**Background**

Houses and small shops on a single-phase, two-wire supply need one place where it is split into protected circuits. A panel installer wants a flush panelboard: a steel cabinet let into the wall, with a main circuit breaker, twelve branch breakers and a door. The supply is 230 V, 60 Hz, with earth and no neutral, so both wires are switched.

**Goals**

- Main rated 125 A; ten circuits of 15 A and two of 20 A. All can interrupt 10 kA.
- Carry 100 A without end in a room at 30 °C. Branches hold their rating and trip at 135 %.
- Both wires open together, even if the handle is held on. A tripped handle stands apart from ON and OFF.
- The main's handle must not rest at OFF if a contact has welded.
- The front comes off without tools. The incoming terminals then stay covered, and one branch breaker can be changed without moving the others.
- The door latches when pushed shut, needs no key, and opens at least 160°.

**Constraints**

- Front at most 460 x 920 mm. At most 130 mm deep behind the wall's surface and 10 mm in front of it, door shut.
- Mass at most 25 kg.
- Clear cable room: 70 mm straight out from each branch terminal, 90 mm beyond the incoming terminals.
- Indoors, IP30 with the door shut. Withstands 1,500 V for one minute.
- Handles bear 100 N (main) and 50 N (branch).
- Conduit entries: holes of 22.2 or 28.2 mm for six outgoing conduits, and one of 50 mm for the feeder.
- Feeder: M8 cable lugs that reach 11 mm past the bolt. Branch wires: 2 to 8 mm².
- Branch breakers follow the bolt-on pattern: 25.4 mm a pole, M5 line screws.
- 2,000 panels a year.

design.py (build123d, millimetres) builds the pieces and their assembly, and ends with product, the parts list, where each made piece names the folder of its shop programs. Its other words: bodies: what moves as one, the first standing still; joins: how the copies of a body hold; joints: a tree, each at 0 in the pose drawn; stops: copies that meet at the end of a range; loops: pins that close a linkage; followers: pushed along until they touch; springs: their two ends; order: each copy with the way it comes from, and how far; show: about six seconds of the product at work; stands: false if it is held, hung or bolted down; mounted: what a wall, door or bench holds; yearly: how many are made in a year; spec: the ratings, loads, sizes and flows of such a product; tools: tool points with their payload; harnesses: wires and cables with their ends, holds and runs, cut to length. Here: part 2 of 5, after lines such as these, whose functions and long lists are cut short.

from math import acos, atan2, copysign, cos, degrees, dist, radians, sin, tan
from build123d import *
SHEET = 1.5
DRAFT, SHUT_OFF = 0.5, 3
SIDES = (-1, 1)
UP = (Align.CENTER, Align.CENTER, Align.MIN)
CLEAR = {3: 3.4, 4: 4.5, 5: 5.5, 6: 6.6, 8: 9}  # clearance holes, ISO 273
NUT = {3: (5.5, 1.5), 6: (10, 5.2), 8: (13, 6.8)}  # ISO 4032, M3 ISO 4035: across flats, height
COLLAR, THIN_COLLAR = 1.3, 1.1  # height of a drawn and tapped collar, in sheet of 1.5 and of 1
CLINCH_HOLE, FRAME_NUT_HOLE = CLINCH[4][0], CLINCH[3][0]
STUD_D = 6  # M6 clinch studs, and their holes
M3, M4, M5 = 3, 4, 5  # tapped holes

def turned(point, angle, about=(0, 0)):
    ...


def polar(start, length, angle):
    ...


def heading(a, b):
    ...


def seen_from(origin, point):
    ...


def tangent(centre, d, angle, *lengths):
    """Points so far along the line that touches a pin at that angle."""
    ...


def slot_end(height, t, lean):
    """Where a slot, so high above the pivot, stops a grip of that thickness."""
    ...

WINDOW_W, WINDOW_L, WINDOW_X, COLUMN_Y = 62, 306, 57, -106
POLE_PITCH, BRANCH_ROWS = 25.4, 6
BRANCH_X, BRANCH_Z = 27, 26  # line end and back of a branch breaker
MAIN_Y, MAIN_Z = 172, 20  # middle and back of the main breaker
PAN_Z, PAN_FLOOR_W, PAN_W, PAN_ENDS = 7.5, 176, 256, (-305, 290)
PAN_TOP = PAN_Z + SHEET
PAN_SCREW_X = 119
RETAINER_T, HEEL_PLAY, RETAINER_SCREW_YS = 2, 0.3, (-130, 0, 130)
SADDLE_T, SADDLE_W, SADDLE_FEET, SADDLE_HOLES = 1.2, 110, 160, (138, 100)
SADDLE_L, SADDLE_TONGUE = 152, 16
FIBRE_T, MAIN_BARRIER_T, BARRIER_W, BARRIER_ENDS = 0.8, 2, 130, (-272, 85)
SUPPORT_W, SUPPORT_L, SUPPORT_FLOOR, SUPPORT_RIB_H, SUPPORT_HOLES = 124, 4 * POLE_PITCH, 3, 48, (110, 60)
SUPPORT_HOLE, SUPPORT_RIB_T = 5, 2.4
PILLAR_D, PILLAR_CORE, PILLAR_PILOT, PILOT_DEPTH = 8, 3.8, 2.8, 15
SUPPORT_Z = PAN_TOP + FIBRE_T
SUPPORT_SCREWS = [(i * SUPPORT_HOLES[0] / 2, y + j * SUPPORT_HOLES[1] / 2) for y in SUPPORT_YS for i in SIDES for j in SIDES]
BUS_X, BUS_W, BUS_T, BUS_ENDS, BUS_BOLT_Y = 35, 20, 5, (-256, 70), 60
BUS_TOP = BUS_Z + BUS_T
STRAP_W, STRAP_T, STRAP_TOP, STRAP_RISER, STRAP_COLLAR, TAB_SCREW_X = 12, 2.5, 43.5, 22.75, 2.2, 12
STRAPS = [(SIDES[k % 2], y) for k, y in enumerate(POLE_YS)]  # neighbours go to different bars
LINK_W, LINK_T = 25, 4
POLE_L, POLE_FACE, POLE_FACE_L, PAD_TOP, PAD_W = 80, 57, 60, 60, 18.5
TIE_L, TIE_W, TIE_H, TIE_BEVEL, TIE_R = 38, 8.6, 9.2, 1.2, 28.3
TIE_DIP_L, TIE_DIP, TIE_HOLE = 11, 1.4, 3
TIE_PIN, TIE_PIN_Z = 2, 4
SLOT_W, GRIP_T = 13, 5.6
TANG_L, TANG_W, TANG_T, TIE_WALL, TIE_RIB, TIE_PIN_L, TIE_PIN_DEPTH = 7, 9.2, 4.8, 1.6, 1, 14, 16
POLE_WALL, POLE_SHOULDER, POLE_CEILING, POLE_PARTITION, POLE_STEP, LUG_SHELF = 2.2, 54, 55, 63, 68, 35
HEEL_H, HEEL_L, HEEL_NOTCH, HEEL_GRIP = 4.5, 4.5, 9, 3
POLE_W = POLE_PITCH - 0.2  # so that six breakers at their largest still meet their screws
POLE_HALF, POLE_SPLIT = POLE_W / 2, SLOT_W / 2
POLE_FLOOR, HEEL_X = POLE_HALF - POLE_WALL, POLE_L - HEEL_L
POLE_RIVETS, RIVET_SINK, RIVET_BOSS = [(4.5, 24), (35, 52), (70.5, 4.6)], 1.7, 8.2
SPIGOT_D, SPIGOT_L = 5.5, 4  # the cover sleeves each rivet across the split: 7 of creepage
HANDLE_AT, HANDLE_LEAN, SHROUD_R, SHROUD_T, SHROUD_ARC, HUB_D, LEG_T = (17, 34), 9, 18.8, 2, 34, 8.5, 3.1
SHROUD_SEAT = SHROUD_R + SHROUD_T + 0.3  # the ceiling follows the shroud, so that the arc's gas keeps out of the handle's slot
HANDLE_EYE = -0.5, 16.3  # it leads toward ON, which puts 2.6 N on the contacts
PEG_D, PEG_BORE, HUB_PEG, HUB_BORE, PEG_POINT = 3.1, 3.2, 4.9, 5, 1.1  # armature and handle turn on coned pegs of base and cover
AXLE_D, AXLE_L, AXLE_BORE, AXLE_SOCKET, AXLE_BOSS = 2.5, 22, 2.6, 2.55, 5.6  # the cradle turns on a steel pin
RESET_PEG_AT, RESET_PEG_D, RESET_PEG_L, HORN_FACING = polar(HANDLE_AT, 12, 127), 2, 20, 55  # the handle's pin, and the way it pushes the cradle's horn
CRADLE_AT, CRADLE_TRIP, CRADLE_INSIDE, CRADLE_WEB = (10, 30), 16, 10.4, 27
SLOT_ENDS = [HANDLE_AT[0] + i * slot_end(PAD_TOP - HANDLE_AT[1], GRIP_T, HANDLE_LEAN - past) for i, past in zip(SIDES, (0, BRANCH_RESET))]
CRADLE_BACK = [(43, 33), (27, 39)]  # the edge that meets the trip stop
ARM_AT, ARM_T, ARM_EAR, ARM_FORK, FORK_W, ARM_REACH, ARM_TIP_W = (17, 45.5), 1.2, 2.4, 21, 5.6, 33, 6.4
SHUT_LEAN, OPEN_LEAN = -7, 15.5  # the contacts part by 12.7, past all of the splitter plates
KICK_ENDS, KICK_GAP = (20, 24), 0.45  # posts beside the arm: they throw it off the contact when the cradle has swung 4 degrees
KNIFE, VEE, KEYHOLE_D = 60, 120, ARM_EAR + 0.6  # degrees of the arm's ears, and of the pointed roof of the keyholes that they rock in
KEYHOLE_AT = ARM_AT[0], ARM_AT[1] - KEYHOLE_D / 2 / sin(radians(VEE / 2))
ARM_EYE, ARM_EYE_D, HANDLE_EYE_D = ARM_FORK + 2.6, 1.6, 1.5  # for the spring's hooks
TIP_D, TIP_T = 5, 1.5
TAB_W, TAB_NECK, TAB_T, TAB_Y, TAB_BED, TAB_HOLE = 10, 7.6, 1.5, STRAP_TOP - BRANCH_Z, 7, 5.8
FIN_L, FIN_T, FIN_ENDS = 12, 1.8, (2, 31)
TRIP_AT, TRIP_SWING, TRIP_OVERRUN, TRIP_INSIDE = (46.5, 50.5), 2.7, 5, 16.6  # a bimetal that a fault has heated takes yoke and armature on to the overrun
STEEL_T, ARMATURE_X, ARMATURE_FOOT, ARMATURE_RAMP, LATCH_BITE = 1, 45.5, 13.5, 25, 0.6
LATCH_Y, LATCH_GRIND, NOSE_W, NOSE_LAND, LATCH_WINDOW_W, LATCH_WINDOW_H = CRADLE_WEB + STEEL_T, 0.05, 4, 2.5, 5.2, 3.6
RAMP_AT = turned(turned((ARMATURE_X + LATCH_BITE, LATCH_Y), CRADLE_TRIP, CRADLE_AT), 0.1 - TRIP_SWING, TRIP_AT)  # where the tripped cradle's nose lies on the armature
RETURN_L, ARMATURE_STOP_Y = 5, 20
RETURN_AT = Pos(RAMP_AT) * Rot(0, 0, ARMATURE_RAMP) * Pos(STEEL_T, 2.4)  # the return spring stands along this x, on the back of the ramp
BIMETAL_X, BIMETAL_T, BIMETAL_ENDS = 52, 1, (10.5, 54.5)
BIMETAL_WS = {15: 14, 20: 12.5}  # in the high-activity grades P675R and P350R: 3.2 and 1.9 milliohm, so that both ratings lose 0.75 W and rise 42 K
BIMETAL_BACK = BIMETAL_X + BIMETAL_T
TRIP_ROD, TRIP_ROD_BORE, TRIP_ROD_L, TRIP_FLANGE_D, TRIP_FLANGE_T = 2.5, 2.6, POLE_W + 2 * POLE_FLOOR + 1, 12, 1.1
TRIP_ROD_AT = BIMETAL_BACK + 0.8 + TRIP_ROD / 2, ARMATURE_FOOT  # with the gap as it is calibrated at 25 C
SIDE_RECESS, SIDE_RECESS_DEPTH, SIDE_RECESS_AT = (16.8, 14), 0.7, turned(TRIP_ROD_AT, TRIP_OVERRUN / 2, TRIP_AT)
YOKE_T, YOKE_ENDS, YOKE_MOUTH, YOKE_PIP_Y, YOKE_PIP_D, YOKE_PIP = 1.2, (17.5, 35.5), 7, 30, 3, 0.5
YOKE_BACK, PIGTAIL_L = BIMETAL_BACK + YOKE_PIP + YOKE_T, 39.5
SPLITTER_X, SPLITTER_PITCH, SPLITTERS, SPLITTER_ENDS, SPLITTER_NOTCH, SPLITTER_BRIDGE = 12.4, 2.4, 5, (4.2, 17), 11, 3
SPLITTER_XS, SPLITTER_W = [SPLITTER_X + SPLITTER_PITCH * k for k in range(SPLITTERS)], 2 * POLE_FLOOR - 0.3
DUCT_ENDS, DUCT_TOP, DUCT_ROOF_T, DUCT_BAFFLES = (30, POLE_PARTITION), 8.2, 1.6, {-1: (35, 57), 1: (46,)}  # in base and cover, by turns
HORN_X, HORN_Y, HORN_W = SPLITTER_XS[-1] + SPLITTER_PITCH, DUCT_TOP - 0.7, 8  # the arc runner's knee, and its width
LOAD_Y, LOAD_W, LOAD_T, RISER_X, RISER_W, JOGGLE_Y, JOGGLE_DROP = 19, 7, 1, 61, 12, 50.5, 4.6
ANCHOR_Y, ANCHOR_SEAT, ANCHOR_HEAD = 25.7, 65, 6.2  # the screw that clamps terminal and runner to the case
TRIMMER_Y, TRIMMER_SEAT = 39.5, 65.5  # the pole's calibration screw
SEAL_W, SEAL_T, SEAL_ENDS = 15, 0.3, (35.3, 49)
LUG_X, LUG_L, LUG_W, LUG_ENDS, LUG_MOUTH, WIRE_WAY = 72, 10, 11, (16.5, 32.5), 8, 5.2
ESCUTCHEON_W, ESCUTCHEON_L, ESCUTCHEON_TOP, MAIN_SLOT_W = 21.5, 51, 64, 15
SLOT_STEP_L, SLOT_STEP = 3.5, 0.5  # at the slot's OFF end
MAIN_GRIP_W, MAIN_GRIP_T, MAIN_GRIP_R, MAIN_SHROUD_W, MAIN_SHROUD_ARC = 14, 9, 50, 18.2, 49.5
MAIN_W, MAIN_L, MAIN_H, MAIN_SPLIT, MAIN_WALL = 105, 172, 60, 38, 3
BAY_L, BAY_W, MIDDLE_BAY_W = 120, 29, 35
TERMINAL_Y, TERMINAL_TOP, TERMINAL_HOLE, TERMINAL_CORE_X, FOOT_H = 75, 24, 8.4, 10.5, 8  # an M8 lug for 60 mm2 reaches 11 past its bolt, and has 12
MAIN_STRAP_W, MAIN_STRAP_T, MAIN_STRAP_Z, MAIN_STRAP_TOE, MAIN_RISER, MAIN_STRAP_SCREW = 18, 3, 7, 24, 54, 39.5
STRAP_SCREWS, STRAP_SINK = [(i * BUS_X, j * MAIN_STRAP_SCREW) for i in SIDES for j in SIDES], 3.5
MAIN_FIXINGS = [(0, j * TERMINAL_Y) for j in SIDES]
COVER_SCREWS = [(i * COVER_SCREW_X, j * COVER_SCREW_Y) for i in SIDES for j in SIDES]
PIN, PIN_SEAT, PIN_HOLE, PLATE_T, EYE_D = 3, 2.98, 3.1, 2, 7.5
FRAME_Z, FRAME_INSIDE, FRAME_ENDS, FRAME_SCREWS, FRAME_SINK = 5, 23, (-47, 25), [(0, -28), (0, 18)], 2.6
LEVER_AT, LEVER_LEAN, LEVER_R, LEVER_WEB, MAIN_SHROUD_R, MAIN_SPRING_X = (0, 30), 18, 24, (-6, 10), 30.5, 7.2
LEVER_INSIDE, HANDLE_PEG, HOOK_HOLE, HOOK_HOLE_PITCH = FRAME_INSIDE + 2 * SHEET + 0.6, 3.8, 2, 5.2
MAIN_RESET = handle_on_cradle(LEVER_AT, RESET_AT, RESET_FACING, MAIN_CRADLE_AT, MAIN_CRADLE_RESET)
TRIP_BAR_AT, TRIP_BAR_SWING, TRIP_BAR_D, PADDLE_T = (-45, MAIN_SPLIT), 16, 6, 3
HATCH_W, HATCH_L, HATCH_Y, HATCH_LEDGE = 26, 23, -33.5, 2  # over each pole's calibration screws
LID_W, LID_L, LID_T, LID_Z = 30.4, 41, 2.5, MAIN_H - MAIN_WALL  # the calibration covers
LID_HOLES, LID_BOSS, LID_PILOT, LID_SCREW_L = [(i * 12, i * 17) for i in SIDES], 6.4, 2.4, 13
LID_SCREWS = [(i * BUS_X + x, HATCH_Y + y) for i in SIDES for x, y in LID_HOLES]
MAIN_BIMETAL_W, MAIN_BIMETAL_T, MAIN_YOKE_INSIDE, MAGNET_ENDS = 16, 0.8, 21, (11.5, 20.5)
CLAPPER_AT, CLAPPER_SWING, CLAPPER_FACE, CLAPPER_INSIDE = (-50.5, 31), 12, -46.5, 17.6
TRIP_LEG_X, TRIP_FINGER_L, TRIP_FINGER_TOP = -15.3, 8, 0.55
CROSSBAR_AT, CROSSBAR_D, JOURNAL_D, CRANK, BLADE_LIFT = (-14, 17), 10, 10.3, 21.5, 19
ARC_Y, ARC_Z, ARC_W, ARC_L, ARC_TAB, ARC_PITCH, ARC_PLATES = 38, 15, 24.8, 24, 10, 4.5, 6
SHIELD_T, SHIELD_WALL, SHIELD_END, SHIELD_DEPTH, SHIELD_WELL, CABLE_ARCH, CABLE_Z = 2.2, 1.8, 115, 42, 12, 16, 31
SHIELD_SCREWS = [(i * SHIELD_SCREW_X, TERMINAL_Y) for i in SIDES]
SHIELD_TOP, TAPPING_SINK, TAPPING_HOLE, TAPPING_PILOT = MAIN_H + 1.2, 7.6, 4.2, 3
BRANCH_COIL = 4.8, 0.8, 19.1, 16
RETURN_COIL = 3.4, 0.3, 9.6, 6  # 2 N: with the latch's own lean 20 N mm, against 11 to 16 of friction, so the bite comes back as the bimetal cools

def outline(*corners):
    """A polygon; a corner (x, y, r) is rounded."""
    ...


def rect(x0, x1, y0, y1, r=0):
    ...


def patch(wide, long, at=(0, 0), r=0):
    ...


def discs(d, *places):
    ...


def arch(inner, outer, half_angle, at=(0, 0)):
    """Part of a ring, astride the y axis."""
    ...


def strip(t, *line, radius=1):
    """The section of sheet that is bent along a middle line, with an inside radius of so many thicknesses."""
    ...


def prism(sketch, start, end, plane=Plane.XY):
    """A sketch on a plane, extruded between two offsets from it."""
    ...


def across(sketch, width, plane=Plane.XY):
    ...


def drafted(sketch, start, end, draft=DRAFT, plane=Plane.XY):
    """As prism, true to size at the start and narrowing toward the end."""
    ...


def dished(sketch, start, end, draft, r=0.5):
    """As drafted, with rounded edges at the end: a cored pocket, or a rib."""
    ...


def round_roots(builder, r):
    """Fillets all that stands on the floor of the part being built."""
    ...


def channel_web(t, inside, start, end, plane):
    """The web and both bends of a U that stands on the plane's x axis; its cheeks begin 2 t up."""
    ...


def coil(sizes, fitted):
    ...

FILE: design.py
def retainer_section():
    """A Z whose lip lies over the heels of one column; x = 0 at the breakers' load ends."""
    toe, back, lip = PAN_W / 2 - BRANCH_X - POLE_L, HEEL_PLAY + RETAINER_T, HEEL_H + HEEL_PLAY
    return outline((HEEL_PLAY, 0), (toe, 0), (toe, RETAINER_T), (back, RETAINER_T, 1.5), (back, lip + RETAINER_T, 1.5),
                   (-HEEL_GRIP, lip + RETAINER_T), (-HEEL_GRIP, lip), (HEEL_PLAY, lip, 0.8))


def make_retainer():
    """It insulates, as the breakers' vents open just above it."""
    with BuildPart() as retainer:
        add(across(retainer_section(), WINDOW_L, Plane.XZ))
        with Locations(*[(PAN_SCREW_X - BRANCH_X - POLE_L, y) for y in RETAINER_SCREW_YS]):
            Hole(CLEAR[4] / 2)
    return retainer.part


def make_main_bracket():
    """A hat section. Its ends stand back from the live links, but for a tongue at each clinch nut; it fits either way round."""
    x, foot, top = (SADDLE_W - SADDLE_T) / 2, SADDLE_T / 2, MAIN_Z - MAIN_BARRIER_T - PAN_TOP - SADDLE_T / 2
    with BuildPart() as bracket:
        with BuildSketch(Plane.XZ):
            add(strip(SADDLE_T, (-SADDLE_FEET / 2, foot), (-x, foot), (-x, top), (x, top), (x, foot), (SADDLE_FEET / 2, foot)))
        extrude(amount=SADDLE_L / 2, both=True)
        with BuildSketch(Plane.XY.offset(top)):
            Rectangle(SADDLE_TONGUE, MAIN_L)
        extrude(amount=SADDLE_T / 2, both=True)
        with Locations(*MAIN_FIXINGS):
            Hole(CLINCH_HOLE / 2)
        with GridLocations(*SADDLE_HOLES, 2, 2):
            Hole(CLEAR[5] / 2)
    return bracket.part


def make_bus_barrier():
    with BuildPart() as barrier:
        extrude(rect(-BARRIER_W / 2, BARRIER_W / 2, *BARRIER_ENDS, 3), amount=FIBRE_T)
        with Locations(*SUPPORT_SCREWS):
            Hole(CLEAR[5] / 2)
    return barrier.part


def make_main_barrier():
    """It covers the live screw heads in the main's back, and neither tracks nor takes up water."""
    with BuildPart() as barrier:
        extrude(patch(MAIN_W, MAIN_L, r=3), amount=MAIN_BARRIER_T)
        with GridLocations(0, 2 * TERMINAL_Y, 1, 2):
            Hole(CLEAR[5] / 2)
    return barrier.part


def make_bus_support():
    """Two troughs for the bars, a post under each of four straps, and ribs between them."""
    long, post_top = SUPPORT_L - 0.4, STRAP_TOP - STRAP_T - SUPPORT_Z
    posts = [(0, (k - 1.5) * POLE_PITCH) for k in range(4)]
    with BuildPart() as support:
        add(drafted(patch(SUPPORT_W, long, r=3), 0, SUPPORT_FLOOR, 1))
        for i in SIDES:  # the breakers' line ends lie just over these walls
            add(drafted(patch(2.6, long - 2, (i * (BUS_X + BUS_W / 2 + 1.7), 0)), SUPPORT_FLOOR, BRANCH_Z - SUPPORT_Z - 0.4))
        for y in (2 - long / 2, -POLE_PITCH, 0, POLE_PITCH, long / 2 - 2):
            add(drafted(patch(2 * BUS_X - BUS_W - 0.8, SUPPORT_RIB_T, (0, y)), SUPPORT_FLOOR, SUPPORT_RIB_H))
        add(dished(patch(2.2, long - 3), SUPPORT_FLOOR, post_top - 8, DRAFT, 0.6))  # a spine braces posts and ribs
        add(drafted(discs(PILLAR_D, *posts), SUPPORT_FLOOR, post_top))
        uprights = [edge for edge in support.edges().filter_by_position(Axis.X, -1.5, 1.5) if abs((edge % 0.5).Z) > 0.9]
        fillet(uprights, 1)
        round_roots(support, 0.6)
        add(dished(discs(PILLAR_PILOT, *posts), post_top, post_top - PILOT_DEPTH, DRAFT, 0.8), mode=Mode.SUBTRACT)
        add(dished(discs(PILLAR_CORE, *posts), 0, post_top - PILOT_DEPTH - SUPPORT_FLOOR, DRAFT, 1), mode=Mode.SUBTRACT)
        add(dished(discs(M5 + 1.5, *[(i * BUS_X, y) for i in SIDES for _, y in posts]), SUPPORT_FLOOR, 1.3, 3), mode=Mode.SUBTRACT)  # for the screws' tips
        with GridLocations(*SUPPORT_HOLES, 2, 2):
            Hole(SUPPORT_HOLE / 2)
    return support.part


def bus_bar(side):
    with BuildPart() as bar:
        extrude(rect(-BUS_W / 2, BUS_W / 2, *BUS_ENDS), amount=BUS_T)
        with Locations(*[(0, y) for i, y in STRAPS if i == side]):
            Hole(M5 / 2)
        with Locations((0, BUS_BOLT_Y)):
            Hole(STUD_D / 2)
    return bar.part


def make_left_bus_bar():
    return bus_bar(-1)


def make_right_bus_bar():
    return bus_bar(1)


def make_branch_strap():
    foot, top = STRAP_T / 2, STRAP_TOP - BUS_TOP - STRAP_T / 2
    with BuildPart() as strap:
        with BuildSketch(Plane.XZ):
            add(strip(STRAP_T, (BUS_X + 8, foot), (STRAP_RISER, foot), (STRAP_RISER, top), (-TAB_SCREW_X - 7, top)))
        extrude(amount=STRAP_W / 2, both=True)
        add(prism(discs(M5 + STRAP_T, *[(i * TAB_SCREW_X, 0) for i in SIDES]), top, top - STRAP_T / 2 - STRAP_COLLAR))
        with Locations((BUS_X, 0)):
            Hole(CLEAR[5] / 2)
        Hole(CLEAR[4] / 2)
        with GridLocations(2 * TAB_SCREW_X, 0, 2, 1):
            Hole(M5 / 2)  # for bolt-on line tabs at 1 inch pitch
    return strap.part


def make_main_link():
    """y = 0 at the stud in the bus bar."""
    span, foot, top = MAIN_Y - TERMINAL_Y - BUS_BOLT_Y, LINK_T / 2, MAIN_Z + TERMINAL_TOP - BUS_TOP + LINK_T / 2
    with BuildPart() as link:
        with BuildSketch(Plane.YZ):
            add(strip(LINK_T, (-10, foot), (span / 2, foot), (span / 2, top), (span + 10, top)))
        extrude(amount=LINK_W / 2, both=True)
        Hole(CLEAR[6] / 2 + 0.2)
        with Locations((0, span)):
            Hole(CLEAR[8] / 2)
    return link.part


# ---------------------------------------------------------------- branch breaker

def on_arm(across_arm, down, lean):
    """A point of the contact arm, from its pivot, when it leans so far."""
    return turned((ARM_AT[0] + across_arm, ARM_AT[1] - down), lean, ARM_AT)


# Pockets in the base that tongues of the cover close: x0, x1, y0, y1, width, and the way in which each runs through its wall
LUG_BACK, LUG_FRONT, RUN_OUT = LUG_X - LUG_L / 2 - 0.2, LUG_X + LUG_L / 2 + 0.2, 1
TAB_SLOT = TAB_Y - 0.15, TAB_Y + TAB_T + 0.15
POLE_POCKETS = [
    (LUG_BACK, LUG_FRONT, LUG_ENDS[0] - 0.2, LUG_ENDS[1] + 0.2, LUG_W + 0.3, (0, 0)),  # lug
    (POLE_PARTITION, LUG_BACK, LOAD_Y - 0.15, LOAD_Y + LOAD_T + 0.6, LOAD_W + 0.2, (1, 0)),  # load terminal
    (POLE_PARTITION, TRIMMER_SEAT, TRIMMER_Y - CLEAR[3] / 2, TRIMMER_Y + CLEAR[3] / 2, CLEAR[3], (1, 0)),  # calibration screw
    (RISER_X + LOAD_T, ANCHOR_SEAT, ANCHOR_Y - CLEAR[3] / 2, ANCHOR_Y + CLEAR[3] / 2, CLEAR[3], (1, 0)),  # anchor screw
    (RISER_X - 2.4, RISER_X + 0.3, DUCT_TOP, DUCT_TOP + DUCT_ROOF_T, HORN_W + 0.3, (0, 1)),  # arc runner
]
POLE_PORTS = [  # those that open to the outside
    (0, POLE_WALL, *TAB_SLOT, TAB_NECK + 0.2, (-1, 0)),  # line tab's neck
    (LUG_FRONT, POLE_L, LOAD_Y + LOAD_T, LOAD_Y + LUG_MOUTH, WIRE_WAY, (1, 0)),  # wire entry
    (LUG_X - 2.8, LUG_X + 2.8, LUG_ENDS[1] + 0.2, LUG_SHELF, 6, (0, 1)),  # way to the lug's screw
    (TRIMMER_SEAT + RUN_OUT - 0.08, POLE_STEP, TRIMMER_Y - 3.2, TRIMMER_Y + 3.2, 6.4, (1, 0)),  # calibration screw's head
    (HEEL_X - POLE_WALL, POLE_L, HEEL_NOTCH + 2, LUG_ENDS[0] - POLE_WALL, 12, (1, 0)),  # arc vent, into the gutter and 11 above the pan
]
HANDLE_SLOT = (*SLOT_ENDS, POLE_CEILING - 1, PAD_TOP, SLOT_W, (0, 1))


def pole_case(side):
    """The outside of base (side -1) or cover, from the split outward, with the pad that shows in the dead front's window."""
    profile = outline((0, 0, 1), (POLE_L, 0, HEEL_GRIP), (POLE_L, HEEL_H, 1), (HEEL_X, HEEL_H), (HEEL_X, HEEL_NOTCH), (POLE_L, HEEL_NOTCH, 1),
                      (POLE_L, LUG_SHELF, 1.5), (POLE_STEP, LUG_SHELF), (POLE_STEP, POLE_SHOULDER, 4), (POLE_FACE_L, POLE_SHOULDER, 1),
                      (POLE_FACE_L, POLE_FACE, 0.6), (0, POLE_FACE, 0.6))
    with BuildPart() as case:
        add(drafted(profile, POLE_SPLIT, side * POLE_HALF))
        add(dished(rect(1.5, POLE_FACE_L - 1.5, POLE_FACE - 1.5, PAD_TOP, 0.8), POLE_SPLIT, side * PAD_W / 2, DRAFT, 0.6))
    return case.part


def pole_mouths():
    """The outer edge of each opening in the base leans, so that the halves of the mould can shut there."""
    mouths = []
    for x0, x1, y0, y1, wide, (dx, dy) in [*POLE_PORTS, HANDLE_SLOT]:
        lean = 2 * (POLE_SPLIT + wide / 2) * tan(radians(SHUT_OFF))
        middle = (x0 + x1 + dx * (x1 - x0)) / 2, (y0 + y1 + dy * (y1 - y0)) / 2
        sill = (0.8, y1 - y0) if dx else (x1 - x0, 0.8)
        mouths.append(drafted(patch(sill[0] + lean, sill[1] + lean, middle), POLE_SPLIT, -wide / 2, SHUT_OFF))
    return mouths


def side_recess(side):
    """Between two poles it takes the trip rod's flange, on the breaker's outside a seal."""
    return drafted(patch(*SIDE_RECESS, SIDE_RECESS_AT, 3), side * POLE_HALF, side * (POLE_HALF - SIDE_RECESS_DEPTH), SHUT_OFF)


def trip_stop(top):
    """A rib that runs into rivet boss and ceiling, and takes the cradle's blow end on."""
    struck = [turned(polar(CRADLE_BACK[0], along, heading(*CRADLE_BACK)), CRADLE_TRIP - 0.1, CRADLE_AT) for along in (8.3, 2.5)]
    return outline(*struck, *[(x, top) for x, _ in struck[::-1]])


def pole_room():
    """Its ceiling is a seat for the handle's shroud, and has a step on which the load terminal's head rocks."""
    end, sill, fulcrum, (x, y) = HEEL_X - POLE_WALL, LUG_ENDS[0] - POLE_WALL, BIMETAL_BACK + LOAD_T + 0.1, POLE_RIVETS[1]
    with BuildSketch() as room:
        add(outline((POLE_WALL, POLE_WALL), (end, POLE_WALL), (end, sill), (POLE_PARTITION, sill), (POLE_PARTITION, JOGGLE_Y - JOGGLE_DROP + 1),
                    (fulcrum, JOGGLE_Y + 1.5), (fulcrum, POLE_CEILING), (x, POLE_CEILING), (x, y - RIVET_BOSS / 2 + 0.6), (POLE_WALL, y - RIVET_BOSS / 2 + 0.6)))
        add(discs(2 * SHROUD_SEAT, HANDLE_AT) & rect(POLE_WALL, x, HANDLE_AT[1], PAD_TOP))
    return room.sketch


def pole_shell(side):
    """What base and cover have alike: walls, bosses, pegs, a comb for the splitter plates, and a duct that leads the arc's gas past the bimetal."""
    outside, floor, roof = side * POLE_HALF, side * POLE_FLOOR, DUCT_TOP + DUCT_ROOF_T / 2
    duct_roof = strip(DUCT_ROOF_T, *[(x, roof) for x in DUCT_ENDS], (POLE_PARTITION + 4.5, LUG_ENDS[0] - POLE_WALL + 1))
    anchor_pad = rect(RISER_X + LOAD_T - 0.07, ANCHOR_SEAT, ANCHOR_Y - 3.5, ANCHOR_Y + 3.5)
    nose, heel = [on_arm(-ARM_T / 2 - KICK_GAP - relief, down, SHUT_LEAN) for down, relief in zip(KICK_ENDS, (0, 0.3))]
    kicker = outline(heel, nose, (nose[0] - 3.7, nose[1]), (nose[0] - 3.7, heel[1]))
    (low, high), comb = SPLITTER_ENDS, {-1: SPLITTER_NOTCH / 2 + 0.3, 1: POLE_FLOOR - 2}[side]
    cradle_side = CRADLE_INSIDE / 2 + STEEL_T + 0.2
    with BuildSketch() as rod_slot:
        SlotCenterPoint(SIDE_RECESS_AT, TRIP_ROD_AT, TRIP_ROD + 0.8)
    with BuildPart() as shell:
        add(pole_case(side))
        add(drafted(pole_room(), POLE_SPLIT, floor), mode=Mode.SUBTRACT)
        add([drafted(sketch, floor, POLE_SPLIT) for sketch in (discs(RIVET_BOSS, *POLE_RIVETS), duct_roof, anchor_pad)])
        for sketch, reach in (
            (discs(AXLE_BOSS, CRADLE_AT), cradle_side),
            (kicker, FORK_W / 2 + 0.2),
            (discs(PEG_D, (ARMATURE_X - 1.5, ARMATURE_STOP_Y)), 4.5),  # armature's rest
            (rect(TRIP_AT[0] - 4, TRIP_AT[0] + 4, TRIP_AT[1] - 3.2, POLE_CEILING + 1, 1), TRIP_INSIDE / 2 + STEEL_T + 0.2),
            (RETURN_AT * rect(RETURN_L - 2.2, RETURN_L + 0.6, -2.5, 2.5), 1.9),  # beside the return spring
            (rect(SPLITTER_XS[0] - 2, SPLITTER_XS[-1] + 2, 1, high + 1.6), comb),
        ):
            add(drafted(sketch, floor, side * reach))
        for d, place, reach in ((HUB_PEG, HANDLE_AT, POLE_FLOOR - LEG_T + 0.2), (PEG_D, TRIP_AT, TRIP_INSIDE / 2 - 0.4)):
            add([drafted(discs(d, place), floor, side * reach), drafted(discs(d - 0.1, place), side * reach, side * (reach - PEG_POINT), 40)])
        for play, depth, lead_in in ((0.12, POLE_FLOOR, DRAFT), (0.7, comb + 1.2, 15)):  # the comb's slots, and their flared mouths
            slots = [patch(STEEL_T + play, high - low + play + 0.1, (x, (low + high) / 2)) for x in SPLITTER_XS]
            add([drafted(slot, side * comb, side * depth, lead_in) for slot in slots], mode=Mode.SUBTRACT)
        add(prism(discs(AXLE_SOCKET, CRADLE_AT), -AXLE_L / 2, AXLE_L / 2 + 0.2), mode=Mode.SUBTRACT)
        add(drafted(discs(AXLE_SOCKET + 1, CRADLE_AT), side * cradle_side, side * (cradle_side + 1), 40), mode=Mode.SUBTRACT)
        add(drafted(discs(5, *POLE_RIVETS), outside, outside - side * RIVET_SINK), mode=Mode.SUBTRACT)
        add([side_recess(side), drafted(rod_slot.sketch, floor, outside)], mode=Mode.SUBTRACT)
    return shell.part


def duct_baffles(side, play):
    """Each shuts half of the duct, so that the gas zigzags and drops its metal. The arc runner lies between them and the roof."""
    ribs = [rect(x - 1, x + 1, POLE_WALL + play, HORN_Y - STEEL_T / 2 - 0.2) for x in DUCT_BAFFLES[side]]
    return [drafted(rib, side * POLE_FLOOR, 0) for rib in ribs]


def make_pole_base():
    behind_leg = -ARM_T / 2 - 2 * TIP_T - TAB_T
    anvil = outline((1, 1), on_arm(behind_leg, ARM_AT[1] - 0.5, SHUT_LEAN), on_arm(behind_leg, ARM_REACH - 3, SHUT_LEAN),
                    (TAB_BED, TAB_Y), (TAB_BED, TAB_Y + 3.7), (1, TAB_Y + 3.7))  # backs the fixed contact and beds the line tab
    with BuildSketch() as seat:  # for the return spring
        add(rect(RETURN_L - 2.4, RETURN_L + 1.4, -3.3, 3.3))
        chamfer(seat.vertices().group_by(Axis.X)[-1], 1.1)
        add(rect(0, RETURN_L - 0.07, -1.8, 1.8), mode=Mode.SUBTRACT)
    with BuildPart() as base:
        add(pole_shell(-1))
        for sketch, height in ((anvil, TAB_W / 2), (RETURN_AT * seat.sketch, 1.7), (trip_stop(POLE_CEILING + 1), 0.7 - CRADLE_INSIDE / 2)):
            add(drafted(sketch, -POLE_FLOOR, height))
        add(duct_baffles(-1, -0.5))
        for d, depth in ((SPIGOT_D + 0.15, SPIGOT_L + 0.2), (3, POLE_W)):
            add(drafted(discs(d, *POLE_RIVETS), POLE_SPLIT, POLE_SPLIT - depth), mode=Mode.SUBTRACT)
        add(drafted(rect(POLE_WALL, TAB_BED + RUN_OUT, *TAB_SLOT), POLE_SPLIT, -TAB_W / 2 - 0.2), mode=Mode.SUBTRACT)
        add(drafted(rect(ANCHOR_SEAT - 0.08, LUG_X, ANCHOR_Y - ANCHOR_HEAD / 2, ANCHOR_Y + ANCHOR_HEAD / 2), POLE_SPLIT, -ANCHOR_HEAD / 2), mode=Mode.SUBTRACT)
        for x0, x1, y0, y1, wide, (dx, dy) in [*POLE_POCKETS, *POLE_PORTS, HANDLE_SLOT]:
            x, y = abs(dx) * RUN_OUT, dy * RUN_OUT
            add(drafted(rect(x0 - x, x1 + x, y0 - y, y1 + y), POLE_SPLIT, -wide / 2), mode=Mode.SUBTRACT)
        add(pole_mouths(), mode=Mode.SUBTRACT)
    return base.part


def make_pole_cover():
    """Its fin lies beside the line tab and overlaps the bus support's rib, which puts 19 of air between neighbouring poles."""
    low, high = FIN_ENDS
    fin = outline((-FIN_L, low, 3), (1, low), (1, high), (-FIN_L, high, 3))
    with BuildPart() as cover:
        add(pole_shell(1))
        for top, height in ((POLE_CEILING + 1, POLE_SPLIT), (POLE_RIVETS[1][1] - RIVET_BOSS / 2 - 0.2, CRADLE_INSIDE / 2 - 0.7)):
            add(drafted(trip_stop(top), POLE_FLOOR, height))
        add([*duct_baffles(1, 0.2), drafted(discs(SPIGOT_D, *POLE_RIVETS), POLE_SPLIT, POLE_SPLIT - SPIGOT_L)])
        add(drafted(discs(3, *POLE_RIVETS), POLE_SPLIT - SPIGOT_L, POLE_HALF), mode=Mode.SUBTRACT)
        add([drafted(rect(x0 + 0.15, x1 - 0.15, y0 + 0.15, y1 - 0.15), POLE_SPLIT, wide / 2) for x0, x1, y0, y1, wide, _ in POLE_POCKETS + POLE_PORTS])
        add(drafted(fin, POLE_SPLIT, POLE_SPLIT + FIN_T))
    return cover.part


HANDLE_PIN = turned(seen_from(HANDLE_AT, RESET_PEG_AT), HANDLE_LEAN)
HANDLE_HOLES = [*[(d, place, side, LEG_T + 2) for d, place in ((HUB_BORE, (0, 0)), (RESET_PEG_D, HANDLE_PIN)) for side in SIDES],  # drill, place, side, depth
                (HANDLE_EYE_D, HANDLE_EYE, 1, 13), (TIE_PIN, (0, TIE_R + TIE_PIN_Z), 1, 17)]


def handle_moulding():
    """Upright, about its hubs. Its legs stand astride the cradle and carry the pin that resets it; the eye between them takes the spring."""
    crown, hub, half, (x, y) = SHROUD_R + SHROUD_T, HUB_D / 2, POLE_FLOOR - 0.2, HANDLE_EYE
    edge, upright = polar((0, 0), crown, 90 + SHROUD_ARC), Plane.XZ.reverse()
    leg = outline(edge, (edge[0] + 0.2, HANDLE_PIN[1] - 1.5, 3), (-hub / 2, -hub, 4), (hub, -hub, 4), (hub + 1, SHROUD_R + 0.5), (-5, SHROUD_R + 0.5))
    eye = outline((x - 2.4, SHROUD_R + 1), (x - 2.2, y - 2.4, 2), (x + 2.2, y - 2.4, 2), (x + 2.4, SHROUD_R + 1))
    with BuildPart() as handle:
        add([drafted(patch(2 * crown, t, (0, z)), crown, -crown, plane=upright) for t, z in ((LEG_T, LEG_T / 2 - half), (2.2, 0), (LEG_T, half - LEG_T / 2))])
        add(across(eye, 3) + [prism(leg, side * 3, side * POLE_HALF) for side in SIDES], mode=Mode.INTERSECT)
        add(across(arch(SHROUD_R, crown, SHROUD_ARC), POLE_W) & drafted(patch(2 * crown, 2 * half), crown, 0, plane=upright))
        add(drafted(patch(GRIP_T + 0.1, SLOT_W - 0.6), SHROUD_R + 1, TIE_R, plane=upright))
        add(drafted(patch(TANG_T + 0.1, TANG_W), TIE_R, TIE_R + TANG_L, plane=upright))
        fillet(handle.edges().group_by(Axis.Y)[-1], 0.5)
    return handle.part


def make_branch_handle():
    with BuildPart() as handle:
        add(handle_moulding())
        for d, place, side, depth in HANDLE_HOLES:
            with Locations((*place, side * POLE_FLOOR)):
                Hole(d / 2, depth)
    return handle.part

def tie_moulding():
    """A cap along x over both grips, open toward -z. Its middle is sunk, with a hole for a lock-off clip."""
    floor, rib, end, half = TIE_H - TIE_DIP, TIE_DIP_L / 2, POLE_HALF + TANG_W / 2 + 0.3, (TANG_T + 0.25) / 2
    dip = [(TIE_DIP_L / 2, floor, 0.7), (TIE_DIP_L / 2 + 0.6, TIE_H + 1)]
    with BuildPart() as tie:
        add(drafted(patch(TIE_L, TIE_W), 0, TIE_H, 1))
        chamfer(tie.edges().group_by(Axis.Z)[-1].filter_by(Axis.X), TIE_BEVEL)
        with BuildSketch(Plane.XZ):
            add(outline(*dip, *[(-x, *rest) for x, *rest in dip[::-1]]))
        extrude(amount=TIE_W, both=True, mode=Mode.SUBTRACT)
        for i in SIDES:  # sockets for the tangs, and a core between them
            add(dished(rect(i * (rib + TIE_RIB), i * end, -half, half, 0.6), 0, TIE_H - TIE_WALL, DRAFT, 0.45), mode=Mode.SUBTRACT)
        add(dished(rect(-rib, rib, -half, half, 0.6), 0, floor - TIE_WALL, DRAFT, 0.45), mode=Mode.SUBTRACT)
        add(drafted(discs(TIE_HOLE, (0, 0)), floor - TIE_WALL, TIE_H), mode=Mode.SUBTRACT)
    return tie.part


def make_handle_tie():
    with BuildPart() as tie:
        add(tie_moulding())
        for i in SIDES:
            with Locations(Plane((i * TIE_L / 2, 0, TIE_PIN_Z), z_dir=(i, 0, 0))):
                Hole(TIE_PIN / 2, TIE_PIN_DEPTH)
    return tie.part


def make_branch_cradle(ground=True):
    """A U on a steel axle. The arm's ears enter its keyholes crosswise and rock in their points; its ground nose is latched.

    The arm opens against its web. When it has tripped, its horns stop the handle between ON and OFF.
    Axle, horns and nose are greased; a thumb resets both poles with 27 N.
    """
    x, y = ARM_AT
    low, tail, nose = CRADLE_WEB + 2 * STEEL_T, CRADLE_BACK[0][0], ARMATURE_X + LATCH_BITE
    stop = x + ARM_T / 2 / cos(radians(OPEN_LEAN)) + (y - CRADLE_WEB) * tan(radians(OPEN_LEAN))
    horn_tip, horn_root = tangent(RESET_PEG_AT, RESET_PEG_D, HORN_FACING, 1.9, -3.8)
    back, foot = (v - 3.5 for v in CRADLE_AT)
    with BuildSketch() as cheek:
        add(outline((back, foot, 3.4), (back + 6.5, foot, 2), (back + 9.5, low, 2), (tail, low), (*CRADLE_BACK[0], 1), (*CRADLE_BACK[1], 3),
                    (x + 2.5, y + 3, 2), (x - 4, y + 3, 2), (*horn_tip, 0.8), (*horn_root, 0.8), (back, foot + 5, 3)))
        add(discs(KEYHOLE_D, KEYHOLE_AT), mode=Mode.SUBTRACT)
        Polygon(ARM_AT, *[polar(KEYHOLE_AT, KEYHOLE_D / 2, 90 + i * (VEE / 2 - 90)) for i in SIDES], align=None, mode=Mode.SUBTRACT)
        add(patch(10, ARM_T + 0.2, (x + 5, KEYHOLE_AT[1])), mode=Mode.SUBTRACT)
        add(discs(AXLE_BORE, CRADLE_AT), mode=Mode.SUBTRACT)
    with BuildPart() as cradle:
        add(channel_web(STEEL_T, CRADLE_INSIDE, stop, tail, Plane((0, CRADLE_WEB, 0), (0, 0, -1), (1, 0, 0))))
        for side in SIDES:
            add(prism(cheek.sketch, side * CRADLE_INSIDE / 2, side * (CRADLE_INSIDE / 2 + STEEL_T)))
        add(across(rect(tail, nose, CRADLE_WEB, LATCH_Y), NOSE_W))
        if ground:
            add(across(rect(nose - NOSE_LAND, nose, LATCH_Y - LATCH_GRIND, LATCH_Y), NOSE_W), mode=Mode.SUBTRACT)
        add(across(rect(stop, stop + 3, CRADLE_WEB, low), FORK_W), mode=Mode.SUBTRACT)  # room for the spring
    return cradle.part


def make_contact_arm(ground=True):
    """A flat fork that hangs along -y from the knife edges of its two ears; the spring lies between its prongs."""
    prong, ear, tip, top = CRADLE_INSIDE / 2 - 0.15, CRADLE_INSIDE / 2 + STEEL_T + 0.4, ARM_TIP_W / 2, 0 if ground else 0.05
    half = [(tip, -ARM_REACH - tip, tip - 0.2), (tip, -ARM_EYE - 3, 1), (prong, -ARM_EYE - 1, 1), (prong, -ARM_EAR), (ear, -ARM_EAR), (ear, top),
            (FORK_W / 2, top), (FORK_W / 2, -ARM_FORK)]
    with BuildPart() as arm:
        with BuildSketch():
            add(outline(*half, *[(-p[0], *p[1:]) for p in half[::-1]]))
            add(discs(ARM_EYE_D, (0, -ARM_EYE)), mode=Mode.SUBTRACT)
        extrude(amount=ARM_T / 2, both=True)
        if ground:
            with BuildSketch(Plane.YZ):
                Polygon((0, 0), polar((0, 0), ARM_EAR, 180 + KNIFE / 2), (1, -ARM_T), (1, ARM_T), polar((0, 0), ARM_EAR, 180 - KNIFE / 2), align=None)
            extrude(amount=ear, both=True, mode=Mode.SUBTRACT)
    return arm.part


def make_contact_tip():
    with BuildPart() as tip:
        Cylinder(TIP_D / 2, TIP_T, align=UP)
    return tip.part


def make_line_terminal():
    """The bolt-on tab, bent down inside the case to carry the fixed contact. Its neck keys it in the case's wall, and its toe leads the arc to the plates."""
    y, hole = TAB_Y + TAB_T / 2, TAB_SCREW_X - BRANCH_X
    toe = on_arm(-ARM_T / 2 - 2 * TIP_T - TAB_T / 2, ARM_REACH + 8, SHUT_LEAN)
    with BuildPart() as terminal:
        extrude(strip(TAB_T, (hole - 5.5, y), (toe[0] - (y - toe[1]) * tan(radians(SHUT_LEAN)), y), toe), amount=TAB_W / 2, both=True)
        with BuildSketch(Plane.XZ):
            add(discs(TAB_HOLE, (hole, 0)))
            add([rect(-0.15, POLE_WALL + 0.3, side * TAB_NECK / 2, side * TAB_W, 0.4) for side in SIDES])
        extrude(amount=-POLE_FACE, mode=Mode.SUBTRACT)
    return terminal.part


def make_load_terminal():
    """Its head carries the bimetal and rocks on the case. Its riser is clamped to the case above the foot, so that no load of the wire reaches the head.

    It is bent to leave the bimetal 1.0 too far from the trip rod. The calibration screw bows the riser with some 180 N, and so draws the bimetal
    into its place; the hard strip takes it back if the screw is eased. A quarter turn either way is 0.7 at the rod. At 20 A it loses 0.2 W.
    """
    head, riser, foot = BIMETAL_BACK + LOAD_T / 2, RISER_X + LOAD_T / 2, LOAD_Y + LOAD_T / 2
    line = (head, BIMETAL_ENDS[1]), (head, JOGGLE_Y), (riser, JOGGLE_Y - JOGGLE_DROP), (riser, foot), (LUG_FRONT - 0.1, foot)
    with BuildPart() as terminal:
        extrude(strip(LOAD_T, *line, radius=2), amount=RISER_W / 2, both=True)
        with BuildSketch(Plane.YZ):
            add([discs(M3, (TRIMMER_Y, 0)), discs(CLEAR[3], (ANCHOR_Y, 0))])
            add([rect(0, LOAD_Y + 4 * LOAD_T, side * LOAD_W / 2, side * RISER_W, 0.8) for side in SIDES])
        extrude(amount=POLE_L, mode=Mode.SUBTRACT)
    return terminal.part


def make_branch_arc_runner():
    """Its horn stands behind the last splitter plate. The arc steps onto it from the opening arm, and the fault's current then bypasses the bimetal."""
    riser = RISER_X - STEEL_T / 2
    with BuildPart() as runner:
        extrude(strip(STEEL_T, (HORN_X, POLE_WALL + 1), (HORN_X, HORN_Y), (riser, HORN_Y), (riser, ANCHOR_Y + HORN_W / 2)), amount=HORN_W / 2, both=True)
        add(prism(discs(M3 + STEEL_T, (ANCHOR_Y, 0)), riser, RISER_X - STEEL_T - THIN_COLLAR, Plane.YZ))
        with Locations(Plane.YZ.shift_origin((0, ANCHOR_Y, 0)).offset(riser)):
            Hole(M3 / 2)
    return runner.part


def branch_bimetal(amps):
    """The pole's current warms it. At the trip rod it moves 0.031 for each K: 1.3 at the rated current, 1.75 if the air is at 40 C too, and 2.35 at 135 %.

    The latch is set to let go at 2.05, so a pole holds its rating in air up to 49 C, and 93 % of it at 55 C.
    A 10 kA fault at the lugs blows the arm off within 1 ms, and adds 170 K before the arc has stepped onto the runner; the grades bear 350 C.
    """
    with BuildPart() as bimetal:
        extrude(rect(BIMETAL_X, BIMETAL_BACK, *BIMETAL_ENDS), amount=BIMETAL_WS[amps] / 2, both=True)
    return bimetal.part


def make_branch_bimetal_15a():
    return branch_bimetal(15)


def make_branch_bimetal_20a():
    return branch_bimetal(20)


def make_branch_yoke(pip=True):
    """A C round the bimetal, welded on by a half-sheared pip, so that the strip is free to bend. Its lips are the pole faces, and lie where the armature comes to.

    They pull it in at some 200 A through both poles, or 360 A through one; the wide mouth keeps the flux from passing from lip to lip.
    They are dipped in epoxy, so that no current passes from them through armature, latch and knife edges.
    """
    back, inside, (low, high), weld = YOKE_BACK, TRIP_INSIDE, YOKE_ENDS, discs(YOKE_PIP_D, (YOKE_PIP_Y, 0))
    bends = [turned((ARMATURE_X + STEEL_T + 2 * YOKE_T, y), TRIP_SWING, TRIP_AT) for y in YOKE_ENDS]
    cheek = outline(*bends, (back - 2 * YOKE_T, high), (back - 2 * YOKE_T, low))
    with BuildPart() as lips:
        add(channel_web(YOKE_T, inside, low, high, Plane((ARMATURE_X + STEEL_T, 0, 0), (0, 0, 1), (0, 1, 0))))
        add(across(rect(ARMATURE_X, back, low, high), YOKE_MOUTH), mode=Mode.SUBTRACT)
    with BuildPart() as yoke:
        add(channel_web(YOKE_T, inside, low, high, Plane((back, 0, 0), (0, 0, -1), (0, 1, 0))))
        for side in SIDES:
            add(prism(cheek, side * inside / 2, side * (inside / 2 + YOKE_T)))
        add(lips.part.rotate(Axis((*TRIP_AT, 0), (0, 0, 1)), TRIP_SWING))
        if pip:
            add(prism(weld, BIMETAL_BACK, back, Plane.YZ))
            add(prism(weld, back - YOKE_PIP, back, Plane.YZ), mode=Mode.SUBTRACT)
    return yoke.part


def make_branch_armature(stock=0.0):
    """Its ears hang on the case's pegs. The ground edge of its window latches the cradle; its fork holds the trip rod behind the bimetal.

    The freed cradle's nose runs up its ramp and swings it to the end, so that the rod trips the other pole too.
    """
    (x, y), foot, inside, eye, prong = TRIP_AT, ARMATURE_FOOT, TRIP_INSIDE, 3.2, 2.8
    back, plate = x - 5, ARMATURE_X + STEEL_T / 2
    cam = polar(RAMP_AT, STEEL_T / 2, ARMATURE_RAMP)
    ramp = [(end, cam[1] + (cam[0] - end) / tan(radians(ARMATURE_RAMP))) for end in (back + STEEL_T / 2, plate)]
    with BuildPart() as armature:
        extrude(strip(STEEL_T, (back + STEEL_T / 2, y + eye), *ramp, (plate, foot - prong)), amount=inside / 2 - STEEL_T, both=True)
        for web, (end, level), r, bore in ((back, TRIP_AT, eye, PEG_BORE), (ARMATURE_X, TRIP_ROD_AT, prong, TRIP_ROD_BORE)):
            root, low, high = web + 2 * STEEL_T, level - r, level + r
            add(channel_web(STEEL_T, inside, low, high, Plane((web, 0, 0), (0, 0, 1), (0, 1, 0))))
            with BuildSketch(Plane.XY.offset(inside / 2), Plane.XY.offset(-inside / 2 - STEEL_T)):
                add(outline((root, low), (end + r, low, r - 0.3), (end + r, high, r - 0.3), (root, high)))
                add(discs(bore, (end, level)), mode=Mode.SUBTRACT)
            extrude(amount=STEEL_T)
        with BuildSketch(Plane.YZ.offset(ARMATURE_X)):
            add(rect(LATCH_Y - LATCH_WINDOW_H, LATCH_Y - stock, -LATCH_WINDOW_W / 2, inside / 2))  # open toward the cover: the nose slides in from there
            add(patch(2 * prong + 4, 10, (foot - prong, 0), 2))  # the pigtail passes here
        extrude(amount=STEEL_T, mode=Mode.SUBTRACT)
    return armature.part


def make_trip_rod():
    """It slips through the forks of both armatures and insulates them from the bimetals. Its flange covers the slot between the poles."""
    r, end = TRIP_ROD / 2, TRIP_ROD_L / 2
    half = [(0, end), (r - 0.7, end), (r, end - 1.2), (r, TRIP_FLANGE_T / 2 + 0.05, 0.3), (TRIP_FLANGE_D / 2, TRIP_FLANGE_T / 2 - 0.05)]
    with BuildPart() as rod:
        with BuildSketch(Plane.XZ):
            add(outline(*[(p[0], -p[1], *p[2:]) for p in half], *half[::-1]))
        revolve()
    return rod.part


def make_splitter_plate():
    """Five stand across the arm's way, 2.3 clear of it and insulated from each other. They cut the arc into six, and leave 10 of air when OFF."""
    (low, high), half = SPLITTER_ENDS, SPLITTER_NOTCH / 2
    side = [(SPLITTER_W / 2, low, 1), (SPLITTER_W / 2, high, 1), (half, high, 1), (half, low + SPLITTER_BRIDGE, half - 0.2)]
    with BuildPart() as plate:
        extrude(outline(*side, *[(-x, y, r) for x, y, r in side[::-1]]), amount=STEEL_T / 2, both=True)
    return plate.part


def make_side_seal():
    """It shuts the trip rod's slot in the breaker's outer wall."""
    with BuildPart() as seal:
        extrude(patch(*[size - 0.6 for size in SIDE_RECESS], r=3), amount=SEAL_T)
    return seal.part


def make_calibration_seal():
    """It is stuck over the head of the calibration screw, which is live, once the pole has been set."""
    with BuildPart() as seal:
        extrude(rect(0.5, SEAL_W, *SEAL_ENDS, 1), amount=SEAL_T)
    return seal.part


def lug_section():
    with BuildSketch() as section:
        add(rect(*LUG_ENDS, -LUG_W / 2, LUG_W / 2, 0.6))
        add(rect(LOAD_Y - 0.05, LOAD_Y + LOAD_T + 0.25, -LOAD_W / 2 - 0.3, LOAD_W / 2 + 0.3, 0.4), mode=Mode.SUBTRACT)
        add(rect(LOAD_Y, LOAD_Y + LUG_MOUTH, -WIRE_WAY / 2, WIRE_WAY / 2, 0.4), mode=Mode.SUBTRACT)
    return section.sketch


def make_lug():
    """A box lug for 2 to 8 mm2. Over the terminal's slot it is no wider than its screw, so that no strand gets past."""
    with BuildPart() as lug:
        add(prism(lug_section(), LUG_X - LUG_L / 2, LUG_X + LUG_L / 2, Plane.YZ))
        add(prism(discs(M5, (LUG_X, 0)), -LOAD_Y - LUG_MOUTH, -LUG_ENDS[1], Plane.XZ), mode=Mode.SUBTRACT)
    return lug.part


BRANCH_HOOK = HANDLE_AT[0] + HANDLE_EYE[0], HANDLE_AT[1] + HANDLE_EYE[1] - HANDLE_EYE_D / 2
BRANCH_SPRING_ENDS = on_arm(0, ARM_EYE - ARM_EYE_D / 2, OPEN_LEAN), turned(BRANCH_HOOK, -HANDLE_LEAN, HANDLE_AT)


def make_branch_spring():
    return coil(BRANCH_COIL, dist(*BRANCH_SPRING_ENDS))  # pulls, hooked in arm and handle


def make_return_spring():
    return coil(RETURN_COIL, RETURN_L)


# ---------------------------------------------------------------- main breaker

def main_case(outside):
    """Its ends lean more than its sides: the halves of the mould shut on each other in the terminal pockets."""
    rise = abs(outside - MAIN_SPLIT)
    with BuildPart() as case:
        for z, side, end in ((MAIN_SPLIT, 0, 0), (outside, DRAFT, SHUT_OFF)):
            with BuildSketch(Plane.XY.offset(z)):
                Rectangle(MAIN_W - 2 * rise * tan(radians(side)), MAIN_L - 2 * rise * tan(radians(end)))
        loft(ruled=True)
        fillet(case.edges().group_by(Axis.Z)[1], 1.2)
    return case.part


def main_shell(outside, floor, terminal_floor, foot):
    """Base or cover from the split outward: three bays, their end pockets, screw bosses and the trip bar's seats."""
    pocket = MAIN_L / 2 - BAY_L / 2 - MAIN_WALL
    bays = (-BUS_X, BAY_W, terminal_floor), (0, MIDDLE_BAY_W, foot), (BUS_X, BAY_W, terminal_floor)
    with BuildPart() as shell:
        add(main_case(outside))
        add([drafted(patch(wide, BAY_L, (x, 0), 1), MAIN_SPLIT, floor) for x, wide, _ in bays], mode=Mode.SUBTRACT)
        add([drafted(patch(wide, 2 * pocket, (x, j * MAIN_L / 2), 1), MAIN_SPLIT, depth) for x, wide, depth in bays for j in SIDES], mode=Mode.SUBTRACT)
        add(drafted(discs(11, *COVER_SCREWS), floor, MAIN_SPLIT))
        add(across(discs(TRIP_BAR_D + 0.3, TRIP_BAR_AT), 2 * BUS_X, Plane.YZ), mode=Mode.SUBTRACT)
    return shell.part


def journal_slot(play=0.0):
    """The crossbar's way down each partition. One side leans as the handle does, since the cover goes on along the grip."""
    (y, z), r = CROSSBAR_AT, JOURNAL_D / 2 - play
    rise, top = MAIN_SPLIT - z, y - r / cos(radians(LEVER_LEAN))
    with BuildSketch() as slot:
        add(discs(2 * r, CROSSBAR_AT))
        add(outline((top - rise * tan(radians(LEVER_LEAN)), MAIN_SPLIT), polar(CROSSBAR_AT, r, 180 + LEVER_LEAN), (y + r, z), (y + r + 0.4, MAIN_SPLIT)))
    return slot.sketch


def make_main_base():
    ends, pad = [(i * BUS_X, j) for i in SIDES for j in SIDES], TERMINAL_TOP - MAIN_STRAP_T
    bolts = [(x, j * TERMINAL_Y) for x, j in ends]
    with BuildSketch() as traps:  # for the terminals' nuts
        with Locations(*bolts):
            RegularPolygon(NUT[8][0] / 2 + 0.2, 6, major_radius=False)
    strap_beds = [rect(x - 8, x + 8, j * MAIN_STRAP_TOE, j * (MAIN_RISER - 3), 1) for x, j in ends]
    frame_beds = [patch(18, 14, place, 2) for place in FRAME_SCREWS]
    chute_ribs = [patch(4, 2.4, (x + i * (BAY_W / 2 - 1), ARC_Y - ARC_L / 2 - 3.3)) for x, i in ends]
    armature_rests = [patch(6, 3, (i * (BUS_X + BAY_W / 2 - 2), CLAPPER_FACE + SHEET + 1.4)) for i in SIDES]
    trip_bar_rest = [patch(5, 3, (TRIP_LEG_X - 1, TRIP_BAR_AT[0] + PADDLE_T / 2 + 1.25))]
    with BuildSketch() as shield_bosses:
        add(discs(8, *SHIELD_SCREWS))
        add([rect(x, copysign(MIDDLE_BAY_W / 2 + 1, x), y - MAIN_WALL / 2, y + MAIN_WALL / 2) for x, y in SHIELD_SCREWS])
    with BuildPart() as base:
        add(main_shell(0, MAIN_WALL, pad, FOOT_H))
        add(drafted(shield_bosses.sketch, FOOT_H, MAIN_SPLIT))
        add(drafted(discs(TAPPING_PILOT, *COVER_SCREWS, *SHIELD_SCREWS), MAIN_SPLIT, MAIN_SPLIT - PILOT_DEPTH), mode=Mode.SUBTRACT)
        for sketches, top in ((strap_beds, MAIN_STRAP_Z), (frame_beds, FRAME_Z),
                              (chute_ribs + trip_bar_rest, MAIN_SPLIT - 5), (armature_rests, MAGNET_ENDS[0] + 4)):
            add([drafted(sketch, MAIN_WALL, top) for sketch in sketches])
        add([drafted(traps.sketch, TERMINAL_TOP, pad - NUT[8][1] - 0.1), drafted(discs(CLEAR[8], *bolts), TERMINAL_TOP, 5)], mode=Mode.SUBTRACT)
        add([drafted(patch(MAIN_STRAP_W + 0.6, 10, (x, j * BAY_L / 2)), MAIN_SPLIT, pad) for x, j in ends], mode=Mode.SUBTRACT)
        add([drafted(patch(7, 12, (x + i * TERMINAL_CORE_X, y), 1.5), 0, 11.5, 1.5) for x, y in bolts for i in SIDES], mode=Mode.SUBTRACT)  # cores out the terminal blocks
        for places, d, sink in ((STRAP_SCREWS, 4, STRAP_SINK), (FRAME_SCREWS, 3, FRAME_SINK)):
            add([drafted(discs(2 * d + 1, *places), 0, sink), drafted(discs(CLEAR[d], *places), MAIN_STRAP_Z, sink)], mode=Mode.SUBTRACT)
        add(drafted(discs(5, *MAIN_FIXINGS), FOOT_H, 0), mode=Mode.SUBTRACT)
        add(drafted(discs(8.2, *COVER_SCREWS[::3]), MAIN_SPLIT, MAIN_SPLIT - 1.6, 20), mode=Mode.SUBTRACT)  # for the cover's spigots
        add(across(journal_slot(), 2 * BUS_X, Plane.YZ), mode=Mode.SUBTRACT)
    return base.part


def main_slot(step=0.0):
    """Its ends stop the handle."""
    reset, on = (slot_end(ESCUTCHEON_TOP - sunk - LEVER_AT[1], MAIN_GRIP_T, LEVER_LEAN + past) for past, sunk in ((MAIN_RESET, SLOT_STEP), (0, 0)))
    return rect(-MAIN_SLOT_W / 2, MAIN_SLOT_W / 2, -reset - step, on)


def shroud_room():
    """The ceiling is hollowed over the handle's shroud and the lever's web."""
    shroud, web = [across(arch(LEVER_R, r, 40, LEVER_AT), wide, Plane.YZ)
                   for r, wide in ((MAIN_SHROUD_R + 0.3, MAIN_SHROUD_W + 0.2), (LEVER_R + 2 * PLATE_T + 0.3, LEVER_INSIDE + 2 * PLATE_T))]
    return shroud + web


def shield_rebate():
    return drafted(rect(-MAIN_W / 2 - 2, MAIN_W / 2 + 2, BAY_L / 2, MAIN_L / 2 + 2), MAIN_H, SHIELD_TOP - SHIELD_T, SHUT_OFF)


def hatch_rebates():
    return [drafted(patch(LID_W + 0.6, LID_L + 0.6, (i * BUS_X, HATCH_Y), 2), MAIN_H, LID_Z, SHUT_OFF) for i in SIDES]


def lid_pilots():
    """They are blind, so the screws stay dead."""
    return drafted(discs(LID_PILOT, *LID_SCREWS), LID_Z, LID_Z + LID_T - LID_SCREW_L - 1)


def make_calibration_cover():
    """It is screwed down once the trip has been set through the hatch, which its plug fills. 3 bar of arc gas put 90 N on each screw."""
    with BuildPart() as cover:
        add(drafted(patch(LID_W, LID_L, r=2), 0, LID_T, 1))
        add(drafted(patch(HATCH_W - 0.4, HATCH_L - 0.4, r=1), 0, -HATCH_LEDGE, 1))
        with Locations(*LID_HOLES):
            Hole(CLEAR[3] / 2)
    return cover.part
